Subject: Bare frame for a small guarded quadcopter

Hello,

We supply small drone builders, who fit their own motors, electronics and camera. We need a bare, guarded frame for a camera quadcopter with 3 inch propellers and 130 mm between diagonally opposite motors. It will be flown in halls and dry gardens, where beginners hit walls. We expect to sell 2,000 a year.

The frame should weigh 55 g and fit a case pocket 220 mm square and 45 mm deep. It must take:
- 1104 or 1306 motors, up to 15 mm high, with M2 screws on circles of 9 or 12 mm
- 36 mm boards with M3 holes on a 30.5 mm square
- a camera 25 mm wide, 25 mm high and 20 mm deep, looking forward and tilted up 20 degrees
- a video aerial with a 1/4-36 threaded socket, two thin receiver aerials, and a receiver
- a 75 g battery, changed without tools.

There is no official rating, so please work to our estimates. Each motor pulls 2.2 N. A hard landing is 50 g, and a motor with its propeller weighs 0.13 N. People grip a guard with 45 N and push propellers on with 20 N. A wall strikes a guard sideways with 70 N, and the blades must still turn freely. The guards are there for walls, not to keep fingers out.

Builders should be able to change a propeller without taking the frame apart, and do all frame work with one screwdriver. The underside is what people see in flight, so give it some character.

We aim to buy the frame at about 30 euro, with next to nothing spent on tooling. How and where it is made is up to you.

Regards,
Purchasing

**Design reasoning**

The motor centres are fixed: 130 mm across the diagonal puts each rotor axis at x and y of ±46 mm. I put the nose at −x and the tail at +x. A 3 inch propeller is 76.2 mm across, so its tip runs 38.1 mm from the axis. The frame has no drive of its own. It has to hold four motors, keep walls off the blades, and survive hands and landings.

**Keeping a wall off the blades**

My first thought is a moulded duct round each propeller. Four nylon walls 84 mm across, 33 mm high and 1 mm thick weigh 4 × π × 84 × 33 × 1 mm³ × 1.13 g/cm³ = 39 g, before there is any deck or arm. They also need a large mould, which the tooling budget rules out.

A single flat plate with four rings is lighter. But the propeller then turns about 15 mm above the ring, on top of its motor. With the ring edge 11.4 mm outside the tip, a nose-down tilt of about 37° (tan⁻¹ 11.4/15) brings the blade to the wall first.

So I use two flat plates with the same four rings, and the propellers turn between them. At any tilt, a flat wall meets the edge of a plate before it meets a blade. The rings are 99 mm outside. The upper openings are 84 mm, which leaves 3.9 mm round the blade tips and lets a propeller lift straight out. The lower openings are 80 mm, because the lower rings also hold the motor arms. I don't open the upper rings further: neighbouring openings leave a neck of only 7.9 mm between them, and each extra millimetre of diameter takes another millimetre from it.

The camera sets the gap between the plates. Tilted 20°, it stands 25 cos 20° + 20 sin 20° = 30.3 mm high, so I choose 33 mm. With two 1.5 mm plates and two 2.4 mm screw heads, the frame is 40.8 mm high.

**Fourteen posts**

The posts must stay outside the blade discs and still hold the rings at short intervals. Four stand round the deck, one at each corner, one at each side, two at the nose and two at the tail. The tail pair comes closest to a blade, at just over 6 mm. The corner posts are centred 50 mm from their rotor axes, just beyond the ring edge, so each corner gets a lobe that leaves 3.8 mm of plate outside the hole.

The 45 N grip is the hardest load. The upper ring band is 7.5 mm wide and spans 81 mm in x from side post to corner post. As a straight strip with free ends, it sees 45 × 46 × 35/81 = 894 N·mm on a section modulus of 7.5 × 1.5²/6 = 2.8 mm³, or about 320 MPa. In fact the ends are partly held, while the curve adds some twist. I estimate 190 MPa, still to be tested. Without the side posts the strip would run 163 mm from corner to corner, and the same sum gives about 440 MPa.

**Sheet, and the 55 g**

The two plates have about 26,000 mm² of net area. At 1.5 mm that is 39 cm³: 105 g in aluminium, 60 g in carbon/epoxy. I take carbon, quasi-isotropic in seven plies, with 0/90 plies on the faces and in the middle and four at 45° along the arms. The order calls for 450 MPa and 37 GPa in bending in every direction.

Fourteen nylon posts at 0.85 g and 28 nylon screws at 0.1 g add 14.7 g, so the frame weighs 75 g. To reach 55 g the plates would have to be about 1.0 mm thick. Bending stress would rise by 1.5² = 2.25, which takes even my 190 MPa estimate to about 430 MPa. I keep 1.5 mm and miss the target by 20 g. The plates alone weigh 60 g, so lighter hardware can't close the gap, and I have to ask the buyer before any sheet is ordered: will 75 g do, or must the plates be designed afresh? Fresh plates may weigh only 55 − 14.7 = 40 g together and must still take the 45 N grip. Their shape has yet to be worked out, and the model doesn't have it.

Aluminium posts and steel screws would add about 34 g (14 × 1.2 + 28 × 0.6), so the hardware stays nylon. An M3 nylon screw holds roughly 5 mm² × 60 MPa = 300 N. Its 8 mm length reaches 6.5 mm into the post, about two diameters of thread.

Both plates are drilled and routed from cured sheet with diamond-coated tools. That needs no mould, so tooling stays cheap; what the routing costs at 2,000 frames a year isn't worked out yet. A laser would char the resin. Routing asks for a radius in every inside corner; the smallest is the 1 mm at the ends of the 2 mm slots. Outline, openings, strap slots and tie slots get a 0.2 mm edge break on both faces. Hands grip the cut edges, and raw fibres can splinter into the skin, so the plate supplier is to seal them with thin epoxy before delivery; the model doesn't ask for this yet. The cutting paths are proved first in phenolic laminate. Those plates are too weak for the grip load and must not fly.

**Motors on the lower plate**

Each motor sits on a four-lobed pad 22 mm across. A spoke 11 mm wide runs inward to the deck, with room to tie the motor wires along it, and one 8.5 mm wide runs outward to the corner. Four 2.2 mm slots take M2 screws on any circle from 9 to 13 mm, so one pad suits both motors. A 5 mm hole clears the shaft end.

The 20 N push sizes the pad. If it is carried only by the deck posts, 43 mm inboard, and the corner post, 50 mm outboard, the moment is 20 × 43 × 50/93 = 462 N·mm. Through the shaft hole 9.7 mm of width remains, so the stress is 462/(9.7 × 1.5²/6) = 127 MPa. A 50 g landing puts 50 × 0.13 = 6.5 N on a pad and full thrust 2.2 N, both well below that.

The frame stands on its lower screw heads, 2.4 mm high. Motor screw heads up to 2 mm high therefore have 0.4 mm to spare. I estimate that a pad sinks 0.3 mm in a hard landing, which needs a test.

**Boards, camera, battery and aerials**

Both decks have the 30.5 mm board pattern, turned 45° so that its corners point between the arms. A 36 mm board then clears the deck posts by about 2.5 mm. Below the boards, a skull about 34 mm across is cut through the plate. It lets air in and gives the underside its character. Carbon conducts, so boards must stand on spacers.

The battery lies on the upper deck under a strap through four 17 × 2 mm slots. In a hard landing it presses with 50 × 0.75 = 37.5 N. Shared by the four deck posts, 31 mm from the centre, that bends the deck with 37.5/4 × 31 = 291 N·mm. Between the board holes 32 mm of width is left beside the slots, so the stress is about 24 MPa. The camera is tied to a shelf under a notch in the upper plate. At the tail are a 7.5 mm hole for the aerial socket, two 2 mm holes for receiver aerials and a small fork for a lead. The receiver is tied to slots in the lower plate.

**Putting it together**

The posts stand on the lower plate and are screwed from below. The builder fits motors, boards, camera and wires, then lays on the upper plate and screws it from above. Post holes are 3.4 mm, so each can be 0.2 mm out of place. The nose posts are 35.5 mm apart and the tail posts 24 mm, so the upper plate can't go on back to front. Reaching the boards means taking out 14 screws, the price of holding the rings so often.

**Check against the brief**

- Motor spacing 130 mm, 3 inch propellers: met, with 3.9 mm at the tips.
- Pocket 220 × 220 × 45 mm: met, at 191 × 191 × 40.8 mm.
- Mass 55 g: missed, at 75 g.
- Motors and boards: met; a 15 mm motor leaves 18 mm of the gap for its propeller. Only 0.9 mm of plate is left between the shaft hole and each motor slot, so the first routed plates must show that it doesn't split, or the hole must shrink.
- Camera: the room is met, but tight; the tilt isn't, as the shelf is flat and a 20° wedge has still to be added to the model. The bay is 29 mm wide; with the camera's front at the shelf edge, its rear corners pass the blades by about 2 mm.
- Aerials and receiver: met; the 6.35 mm socket thread passes the 7.5 mm hole, and the socket clamps by its washers.
- Battery and propeller changes without dismantling: met, though a battery that overhangs an opening has to come off before the propeller.
- One screwdriver: met for the frame, which has one kind of screw; a post that turns with its screw is held by hand.
- Thrust, landing and the 20 N push: within the sheet's strength by the sums above, at no more than 127 of 450 MPa; these leave out the stress peak at the edge of the shaft hole; to be tested.
- Grip of 45 N: to be tested. The ring may close by nearly 5 mm.
- Wall knock of 70 N: to be tested. The upper band sees about 100 MPa as a strip, and I expect it to give 1 mm of the 3.9 mm. The nylon posts and screws carry the knock from plate to plate, and their stress must be worked out first.
- Halls and dry gardens: nothing in the frame rusts, but dry air makes nylon more brittle, so the knock test needs dried posts and screws.
- Price: not costed; sheet, routing, sealing and hardware have to be priced against the 30 euro before release. Routed sheet, no moulds, and one bought post and one bought screw throughout all serve it; sealing the edges is handwork that adds to it.

Another weak spot: the fork's prongs are only 2.1 mm wide at the clip. They must be widened, unless a pull on a snagged lead shows that they hold.

design.py (build123d, millimetres) builds the pieces and their assembly, and ends with product, the parts list, where each made piece names the folder of its shop programs. Its other words: bodies: what moves as one, the first standing still; order: each copy with the way it comes from, and how far; carries: the load of its use; yearly: how many are made in a year; spec: the ratings, loads, sizes and flows of such a product.

FILE: design.py
"""130 mm guarded quadcopter frame for 3 inch propellers: two carbon plates on 14 nylon posts.

The tail points to +x, the nose to -x. Motors, boards, camera and battery are the buyer's.
"""
import math

from build123d import *


# Both plates
# The sheet to order has seven plies: 0/90 on the faces and in the middle, and four at 45 degrees, along the spokes.
# It must give 37 GPa and 450 MPa in bending in every direction
PLATE_STOCK = "3K plain-weave carbon/epoxy sheet, quasi-isotropic, satin"
PLATE_MATERIAL = "phenolic laminate"
PLATE_FINISH = "#3c3a44 plastic"  # the sheet's own satin woven face
PLATE_T, PLATE_T_TOLERANCE = 1.5, 0.2
EDGE_BREAK = 0.2  # cut on both faces round outline, ring openings, strap and tie slots; drawn sharp
WHEELBASE = 130
ARM_ANGLES = (45, 135, 225, 315)
MOTOR_R = WHEELBASE / 2
MOTOR_XY = MOTOR_R * math.cos(math.radians(ARM_ANGLES[0]))
RING_D = 99
WAIST_R = 32  # blends the rings at both sides
LOBE_REACH = 55.5  # from the rotor axis to the tip of a corner lobe
LOBE_CROWN_R, LOBE_CROWN_ANGLE = 34, 9
LOBE_SHOULDER_R, LOBE_SHOULDER_ANGLE = 18, 70
BLEND_R = 8  # where a lobe, an ear or the shelf runs into a ring
SLOT_W = 2
LONG_SLOT_L, SHORT_SLOT_L = 17, 10.5
POST_HOLE_D = 3.4  # ISO 273 medium clearance for M3: each hole may be 0.2 out of place
LEAD_IN = 0.3  # chamfer of the post holes, under the screw heads
BOARD_HOLE_D = 3.2
BOARD_PITCH = 30.5  # standard M3 flight controller pattern, turned 45 degrees

# Post places
CORNER_POST_R = 115
DECK_POST_PITCH = 44
SIDE_POST_Y = 72
NOSE_POST_X, NOSE_POST_PITCH = -85.5, 35.5
TAIL_POST_X, TAIL_POST_PITCH = 79.5, 24

# Top plate
TOP_OPENING_D = 84  # passes a 3 inch propeller, 76.2 across
DECK_SLOTS, DECK_SLOT_PITCH = 4, 9
EAR_R = 5
NOTCH_R = 13
TAB_TIP_X, TAB_TIP_W, TAB_L, TAB_ANGLE = 92.5, 7.5, 30, 50
TAB_BLEND_R = 11
CLIP_X, CLIP_D, CLIP_MOUTH = 87.5, 8, 5
PRONG_R = 0.5
AERIAL_X, AERIAL_D = 73.5, 7.5  # passes an SMA bulkhead socket, 1/4-36, which clamps by its washers
WHIP_X, WHIP_Y, WHIP_D = 78.5, 5.5, 2  # receiver aerials

# Bottom plate
BOTTOM_OPENING_D = 80
TAIL_WAIST_R = 50
INNER_SPOKE_W, OUTER_SPOKE_W = 11, 8.5
SPOKE_ROOT_R = 1.5
PAD_LOBE_PCD, PAD_LOBE_D, PAD_BLEND_R = 12.5, 9.5, 1.5
SHAFT_HOLE_D = 5  # clears the motor's shaft end and clip
MOTOR_PCD_MIN, MOTOR_PCD_MAX, MOTOR_SLOT_W = 9, 13, 2.2  # M2 screws: 1104 motor on PCD 9, 1306 motor on PCD 12
TIE_SLOT_Y = 5
NOSE_LONG_SLOT_X, NOSE_SHORT_SLOT_X = -77, -80
TAIL_LONG_SLOT_X, TAIL_SHORT_SLOT_X = 65.5, 75
CAMERA_SLOT_X, CAMERA_SLOT_Y, CAMERA_SLOT_L = -87.5, 9, 4.5

# Skull vent in the bottom deck, one half. A stroke is its start, its heading and its bends (radius, turn).
SKULL_STROKES = (
    ((5, 14.5), 2, ((9.5, -64), (24, -16))),  # crown
    ((-1.5, 15), 150, ((7.5, 100), (3, -45), (3, 45), (12, 15))),  # cheek and jaw
)
EYE_CORNERS, EYE_R = ((1.5, 8), (4.5, 4), (5.5, 8.5)), 2
NOSTRIL_CORNERS, NOSTRIL_R = ((-5.5, 1), (-5.5, -1), (-3, 0)), 2
TOOTH_X, TOOTH_L, TOOTH_PITCH, TEETH = -11.5, 3.5, 3.5, 3

# Nylon hexagon standoff M3, female at both ends
NYLON = "PA6"
THREAD_D, THREAD_PITCH = 3, 0.5
POST_L, POST_AF = 33, 5.5  # the standard M3 section, ordered to length
POST_THREAD_L = 10
POST_LEAD_IN = 0.3

# Nylon pan head screw, ISO 7045 M3, cross recess H1; tightened to 0.1 N m, and locked by the drag of nylon in nylon
SCREW_L = 8  # two diameters of thread in the post
HEAD_D, HEAD_H, HEAD_DOME_R, HEAD_EDGE_R = 5.6, 2.4, 5, 0.4
RECESS_D, RECESS_CORE_D, RECESS_ROOT_D, RECESS_W, RECESS_DEPTH = 3.2, 1.8, 1.2, 0.8, 1.7
TIP_CHAMFER = 0.35

# Loads of the buyer's parts, estimated: the frame has no rating
BATTERY_N, EQUIPMENT_N = 0.75, 0.95  # a 3S battery; motors, propellers, boards and camera
ROTOR_N, THRUST_N = 0.13, 2.2  # one 1306 motor with its propeller: weight, and thrust at full throttle
LANDING_G = 50  # a hard landing: a pad sinks 0.3, and M2 motor screw heads, up to 2 high, stay off the ground

# Loads of handling and of the guard's work, estimated; stresses and deflections are those of the carbon sheet
PINCH_N = 45  # a firm grip on a ring between two posts: 190 MPa
PRESS_N = 20  # a propeller pushed onto its motor: 90 MPa in the pad
KNOCK_N = 70  # a ring flown into a wall at 3 m/s: 110 MPa, and it gives 1 of the 3.9 to the blade tips

# Heights: the frame stands on the heads of its bottom screws
BOTTOM_Z = HEAD_H
POST_Z = BOTTOM_Z + PLATE_T
TOP_Z = POST_Z + POST_L
ROOF_Z = TOP_Z + PLATE_T


def polar(radius, angle):
    return radius * math.cos(math.radians(angle)), radius * math.sin(math.radians(angle))


def both_sides(x, y):
    return [(x, y), (x, -y)]


def deck_square(pitch):
    """Corners of a square whose sides face the four arms."""
    return [polar(pitch / math.sqrt(2), angle - ARM_ANGLES[0]) for angle in ARM_ANGLES]


MOTORS = [polar(MOTOR_R, angle) for angle in ARM_ANGLES]
ARMS = [Location(motor, angle) for motor, angle in zip(MOTORS, ARM_ANGLES)]  # on a rotor axis, x outward
BOARD_HOLES = deck_square(BOARD_PITCH)
WHIP_HOLES = both_sides(WHIP_X, WHIP_Y)
TOP_SPAN = (MOTOR_XY, MOTOR_XY + (RING_D + TOP_OPENING_D) / 4)  # on a ring, between its side post and its corner post
BOTTOM_SPAN = (MOTOR_XY, MOTOR_XY + (RING_D + BOTTOM_OPENING_D) / 4)
POSTS = [
    *deck_square(DECK_POST_PITCH),
    *both_sides(0, SIDE_POST_Y),
    *both_sides(NOSE_POST_X, NOSE_POST_PITCH / 2),
    *both_sides(TAIL_POST_X, TAIL_POST_PITCH / 2),
    *[polar(CORNER_POST_R, angle) for angle in ARM_ANGLES],
]


def corners(sketch):
    """The vertices of a sketch in the making at which two edges meet at an angle."""
    found = []
    for vertex in sketch.vertices():
        at = Vector(vertex)
        ways = [edge.tangent_at(end) for edge in sketch.edges() for end in (0, 1) if (edge @ end - at).length < 0.001]
        if ways[0].cross(ways[1]).length > 0.01:
            found.append(vertex)
    return found


def on_ring(vertex, diameter):
    return any(abs(math.dist((vertex.X, vertex.Y), motor) - diameter / 2) < 0.001 for motor in MOTORS)


def lobe_sketch():
    """A corner lobe about its rotor axis: a flat crown between two shoulders."""
    with BuildSketch() as lobe:
        with BuildLine():
            crown = CenterArc((LOBE_REACH - LOBE_CROWN_R, 0), LOBE_CROWN_R, -LOBE_CROWN_ANGLE, 2 * LOBE_CROWN_ANGLE)
            left = JernArc(crown @ 1, crown % 1, LOBE_SHOULDER_R, LOBE_SHOULDER_ANGLE)
            right = JernArc(crown @ 0, -(crown % 0), LOBE_SHOULDER_R, -LOBE_SHOULDER_ANGLE)
            Line(left @ 1, right @ 1)
        make_face()
    return lobe.sketch


def guard_sketch():
    """The outline that both plates share: four rings round the deck, corner lobes and side waists."""
    lobe = lobe_sketch()
    with BuildSketch() as guard:
        Rectangle(2 * MOTOR_XY, 2 * MOTOR_XY)
        with Locations(*ARMS):
            Circle(RING_D / 2)
            add(lobe)
        fillet([v for v in corners(guard) if min(abs(v.X), abs(v.Y)) > MOTOR_XY], BLEND_R)
        fillet([v for v in corners(guard) if abs(v.X) < MOTOR_XY], WAIST_R)
    return guard.sketch


def top_outline():
    notch_x = NOSE_POST_X - math.sqrt((NOTCH_R + EAR_R) ** 2 - (NOSE_POST_PITCH / 2) ** 2)  # the notch touches both ears
    ears = both_sides(NOSE_POST_X, NOSE_POST_PITCH / 2)
    guard = guard_sketch()
    with BuildSketch() as outline:
        add(guard)
        # Nose: a camera notch between two ears
        Polygon((0, 0), ears[0], (notch_x, 0), ears[1], align=None)
        with Locations(*ears):
            Circle(EAR_R)
        with Locations((notch_x, 0)):
            Circle(NOTCH_R, mode=Mode.SUBTRACT)
        fillet([v for v in corners(outline) if v.X < 0], BLEND_R)
        # Tail: a tapered tab, forked into a clip
        with Locations((TAB_TIP_X - TAB_L / 2, 0)):
            Trapezoid(TAB_TIP_W + 2 * TAB_L / math.tan(math.radians(TAB_ANGLE)), TAB_L, TAB_ANGLE, rotation=-90)
        fillet([v for v in corners(outline) if on_ring(v, RING_D)], TAB_BLEND_R)
        with Locations((CLIP_X, 0)):
            Circle(CLIP_D / 2, mode=Mode.SUBTRACT)
            Rectangle(CLIP_D, CLIP_MOUTH, align=(Align.MIN, Align.CENTER), mode=Mode.SUBTRACT)
        fillet(corners(outline), PRONG_R)
    return outline.sketch


def bottom_outline():
    guard = guard_sketch()
    with BuildSketch() as outline:
        add(guard)
        with Locations((-MOTOR_XY, 0)):
            Circle(RING_D / 2)  # camera shelf
        fillet([v for v in corners(outline) if v.X < 0], BLEND_R)
        fillet(corners(outline), TAIL_WAIST_R)
    return outline.sketch


def window_sketch():
    """The two windows of a bottom ring, each side of its spoke and four-lobed motor pad."""
    radius = BOTTOM_OPENING_D / 2
    with BuildSketch() as windows:
        Circle(radius)
        Rectangle(RING_D / 2, INNER_SPOKE_W, align=(Align.MAX, Align.CENTER), mode=Mode.SUBTRACT)
        Rectangle(RING_D / 2, OUTER_SPOKE_W, align=(Align.MIN, Align.CENTER), mode=Mode.SUBTRACT)
        with PolarLocations(PAD_LOBE_PCD / 2, 4, ARM_ANGLES[0]):
            Circle(PAD_LOBE_D / 2, mode=Mode.SUBTRACT)
        Circle(PAD_LOBE_D / 2, mode=Mode.SUBTRACT)
        fillet([v for v in corners(windows) if Vector(v).length < radius / 2], PAD_BLEND_R)
        fillet(corners(windows), SPOKE_ROOT_R)
    return windows.sketch


def motor_slot_sketch():
    with BuildSketch() as slots:
        with PolarLocations((MOTOR_PCD_MIN + MOTOR_PCD_MAX) / 4, 4, ARM_ANGLES[0]):
            SlotCenterToCenter((MOTOR_PCD_MAX - MOTOR_PCD_MIN) / 2, MOTOR_SLOT_W)
    return slots.sketch


def tie_slot_sketch():
    """Slots for cable ties in the camera shelf and the tail web."""
    with BuildSketch() as slots:
        with Locations((NOSE_LONG_SLOT_X, 0), (TAIL_LONG_SLOT_X, 0)):
            SlotOverall(LONG_SLOT_L, SLOT_W)
        with Locations(*both_sides(NOSE_SHORT_SLOT_X, TIE_SLOT_Y), *both_sides(TAIL_SHORT_SLOT_X, TIE_SLOT_Y)):
            SlotOverall(SHORT_SLOT_L, SLOT_W)
        with Locations(*both_sides(CAMERA_SLOT_X, CAMERA_SLOT_Y)):
            SlotOverall(CAMERA_SLOT_L, SLOT_W, rotation=90)
    return slots.sketch


def rounded_triangle(points, radius):
    with BuildSketch() as triangle:
        Polygon(*points, align=None)
        offset(amount=radius)
    return triangle.sketch


def stroke_line(start, heading, bends):
    at, way = start, polar(1, heading)
    with BuildLine() as line:
        for radius, turn in bends:
            arc = JernArc(at, way, radius, turn)
            at, way = arc @ 1, arc % 1
    return line.wire()


def skull_sketch():
    """The vent under the board stack, cut right through."""
    strokes = [stroke_line(*stroke) for stroke in SKULL_STROKES]
    eye, nostril = rounded_triangle(EYE_CORNERS, EYE_R), rounded_triangle(NOSTRIL_CORNERS, NOSTRIL_R)
    with BuildSketch() as skull:
        for stroke in strokes:
            SlotArc(stroke, SLOT_W)
        add(eye)
        mirror(about=Plane.XZ)
        add(nostril)
        with Locations((TOOTH_X, 0)), GridLocations(0, TOOTH_PITCH, 1, TEETH):
            SlotOverall(TOOTH_L, SLOT_W)
    return skull.sketch


def deck_slot_sketch():
    """Slots for the battery strap."""
    with BuildSketch() as slots:
        with GridLocations(0, DECK_SLOT_PITCH, 1, DECK_SLOTS):
            SlotOverall(LONG_SLOT_L, SLOT_W)
    return slots.sketch


def make_bottom_plate():
    outline, windows, motor_slots = bottom_outline(), window_sketch(), motor_slot_sketch()
    tie_slots, skull = tie_slot_sketch(), skull_sketch()
    with BuildPart() as plate:
        extrude(outline, PLATE_T, dir=(0, 0, 1))
        with BuildSketch():
            with Locations(*ARMS):
                add(windows)
                add(motor_slots)
                Circle(SHAFT_HOLE_D / 2)
            add(tie_slots)
            add(skull)
        extrude(amount=PLATE_T, both=True, mode=Mode.SUBTRACT)
        with Locations(*BOARD_HOLES):
            Hole(BOARD_HOLE_D / 2)
        with Locations(*[Location((x, y, 0), (180, 0, 0)) for x, y in POSTS]):
            CounterSinkHole(POST_HOLE_D / 2, POST_HOLE_D / 2 + LEAD_IN, counter_sink_angle=90)
    return plate.part


def make_top_plate():
    outline, deck_slots = top_outline(), deck_slot_sketch()
    with BuildPart() as plate:
        extrude(outline, PLATE_T, dir=(0, 0, 1))
        with BuildSketch():
            with Locations(*MOTORS):
                Circle(TOP_OPENING_D / 2)
            add(deck_slots)
        extrude(amount=PLATE_T, mode=Mode.SUBTRACT)
        with Locations((AERIAL_X, 0)):
            Hole(AERIAL_D / 2)
        with Locations(*WHIP_HOLES):
            Hole(WHIP_D / 2)
        with Locations(*BOARD_HOLES):
            Hole(BOARD_HOLE_D / 2)
        with Locations(*[(x, y, PLATE_T) for x, y in POSTS]):
            CounterSinkHole(POST_HOLE_D / 2, POST_HOLE_D / 2 + LEAD_IN, counter_sink_angle=90)
    return plate.part


def make_post():
    with BuildPart() as post:
        with BuildSketch():
            RegularPolygon(POST_AF / 2, 6, major_radius=False)
        extrude(amount=POST_L)
        with Locations(Location((0, 0, POST_L)), Location((0, 0, 0), (180, 0, 0))):
            CounterSinkHole(THREAD_D / 2, THREAD_D / 2 + POST_LEAD_IN, POST_THREAD_L, counter_sink_angle=90)
    return post.part


def make_screw():
    rim_h = HEAD_H - math.sqrt(HEAD_DOME_R**2 - (RECESS_D / 2) ** 2) + math.sqrt(HEAD_DOME_R**2 - (HEAD_D / 2) ** 2)
    with BuildPart() as screw:
        with BuildSketch(Plane.XZ) as section:
            with BuildLine():
                Polyline(
                    (RECESS_D / 2, HEAD_H), (0, HEAD_H), (0, -SCREW_L), (THREAD_D / 2 - TIP_CHAMFER, -SCREW_L),
                    (THREAD_D / 2, TIP_CHAMFER - SCREW_L), (THREAD_D / 2, 0), (HEAD_D / 2, 0), (HEAD_D / 2, rim_h),
                )
                RadiusArc((RECESS_D / 2, HEAD_H), (HEAD_D / 2, rim_h), HEAD_DOME_R)
            make_face()
            fillet(section.vertices().group_by(Axis.X)[-1].sort_by(Axis.Y)[-1], HEAD_EDGE_R)
        revolve(axis=Axis.Z)
        for plane in (Plane.XZ, Plane.YZ):  # the two wings of the cross recess
            with BuildSketch(plane):
                Polygon(
                    (-RECESS_D / 2, HEAD_H), (-RECESS_ROOT_D / 2, HEAD_H - RECESS_DEPTH),
                    (RECESS_ROOT_D / 2, HEAD_H - RECESS_DEPTH), (RECESS_D / 2, HEAD_H), align=None,
                )
            extrude(amount=RECESS_W / 2, both=True, mode=Mode.SUBTRACT)
        with Locations((0, 0, HEAD_H - RECESS_DEPTH / 2)):
            Cone(RECESS_W / 4, RECESS_CORE_D / 2, RECESS_DEPTH, mode=Mode.SUBTRACT)
    return screw.part


if __name__ == "__main__":
    bottom_plate, top_plate, post, screw = make_bottom_plate(), make_top_plate(), make_post(), make_screw()
    assembly = Compound(children=[
        Location((0, 0, BOTTOM_Z)) * bottom_plate,  # Bottom plate-1
        Location((0, 0, TOP_Z)) * top_plate,  # Top plate-1
        *[Location((x, y, POST_Z)) * post for x, y in POSTS],  # Post
        *[Location((x, y, ROOF_Z)) * screw for x, y in POSTS],  # Screw
        *[Location((x, y, BOTTOM_Z), (180, 0, 0)) * screw for x, y in POSTS],  # Screw
    ])

POST_COPIES = [f"Post-{n + 1}" for n in range(len(POSTS))]
TOP_SCREWS = [f"Screw-{n + 1}" for n in range(len(POSTS))]
BOTTOM_SCREWS = [f"Screw-{len(POSTS) + n + 1}" for n in range(len(POSTS))]

product = {
    "name": "130 mm guarded quadcopter frame",
    "yearly": 2000,
    "pieces": {
        "Bottom plate": {"folder": "bottom_plate", "stock": PLATE_STOCK, "material": PLATE_MATERIAL, "finish": PLATE_FINISH},
        "Top plate": {"folder": "top_plate", "stock": PLATE_STOCK, "material": PLATE_MATERIAL, "finish": PLATE_FINISH},
        "Post": {
            "bought": f"hexagon standoff M3 x {POST_L}, female-female, {POST_AF} across flats, black nylon",
            "material": NYLON, "finish": "black plastic", "grams": 0.85,
            "threads": [
                {"male": False, "d": THREAD_D, "pitch": THREAD_PITCH, "from": [0, 0, 0], "to": [0, 0, POST_THREAD_L]},
                {"male": False, "d": THREAD_D, "pitch": THREAD_PITCH, "from": [0, 0, POST_L], "to": [0, 0, POST_L - POST_THREAD_L]},
            ],
        },
        "Screw": {"bought": f"ISO7045 M3x{SCREW_L}", "material": NYLON, "finish": "black plastic", "grams": 0.1},
    },
    "bodies": {"frame": ["Bottom plate-1", "Top plate-1", *POST_COPIES, *TOP_SCREWS, *BOTTOM_SCREWS]},
    "order": [
        {"put": ["Bottom plate-1"]},
        {"put": POST_COPIES, "from": [0, 0, 1], "travel": 10},  # a nest holds them by their flats until they are screwed
        {"put": BOTTOM_SCREWS, "from": [0, 0, -1], "travel": SCREW_L + 2},
        {"put": ["Top plate-1"], "from": [0, 0, 1], "travel": 10},
        {"put": TOP_SCREWS, "from": [0, 0, 1], "travel": SCREW_L + 2},
    ],
    "carries": [
        {"on": ["Top plate-1"], "newtons": BATTERY_N},
        {"on": ["Bottom plate-1"], "newtons": EQUIPMENT_N},
    ],
    "spec": {
        "grams": 55,
        "mates": [["Bottom plate-1", f"holes {BOARD_PITCH}"], ["Top plate-1", f"holes {BOARD_PITCH}"]],
        "loads": [
            *[{"on": "Bottom plate-1", "newtons": THRUST_N, "way": [0, 0, 1], "at": [x, y, POST_Z]} for x, y in MOTORS],
            *[{"on": "Bottom plate-1", "newtons": LANDING_G * ROTOR_N, "way": [0, 0, -1], "at": [x, y, POST_Z]} for x, y in MOTORS],
            {"on": "Top plate-1", "newtons": LANDING_G * BATTERY_N, "way": [0, 0, -1], "at": [0, 0, ROOF_Z]},
            {"on": "Top plate-1", "newtons": PINCH_N, "way": [0, 0, -1], "at": [*TOP_SPAN, ROOF_Z]},
            {"on": "Bottom plate-1", "newtons": PINCH_N, "way": [0, 0, -1], "at": [*BOTTOM_SPAN, POST_Z]},
            {"on": "Bottom plate-1", "newtons": PRESS_N, "way": [0, 0, -1], "at": [*MOTORS[0], POST_Z]},
            {"on": "Top plate-1", "newtons": KNOCK_N, "way": [0, -1, 0], "at": [*TOP_SPAN, ROOF_Z]},
        ],
    },
}
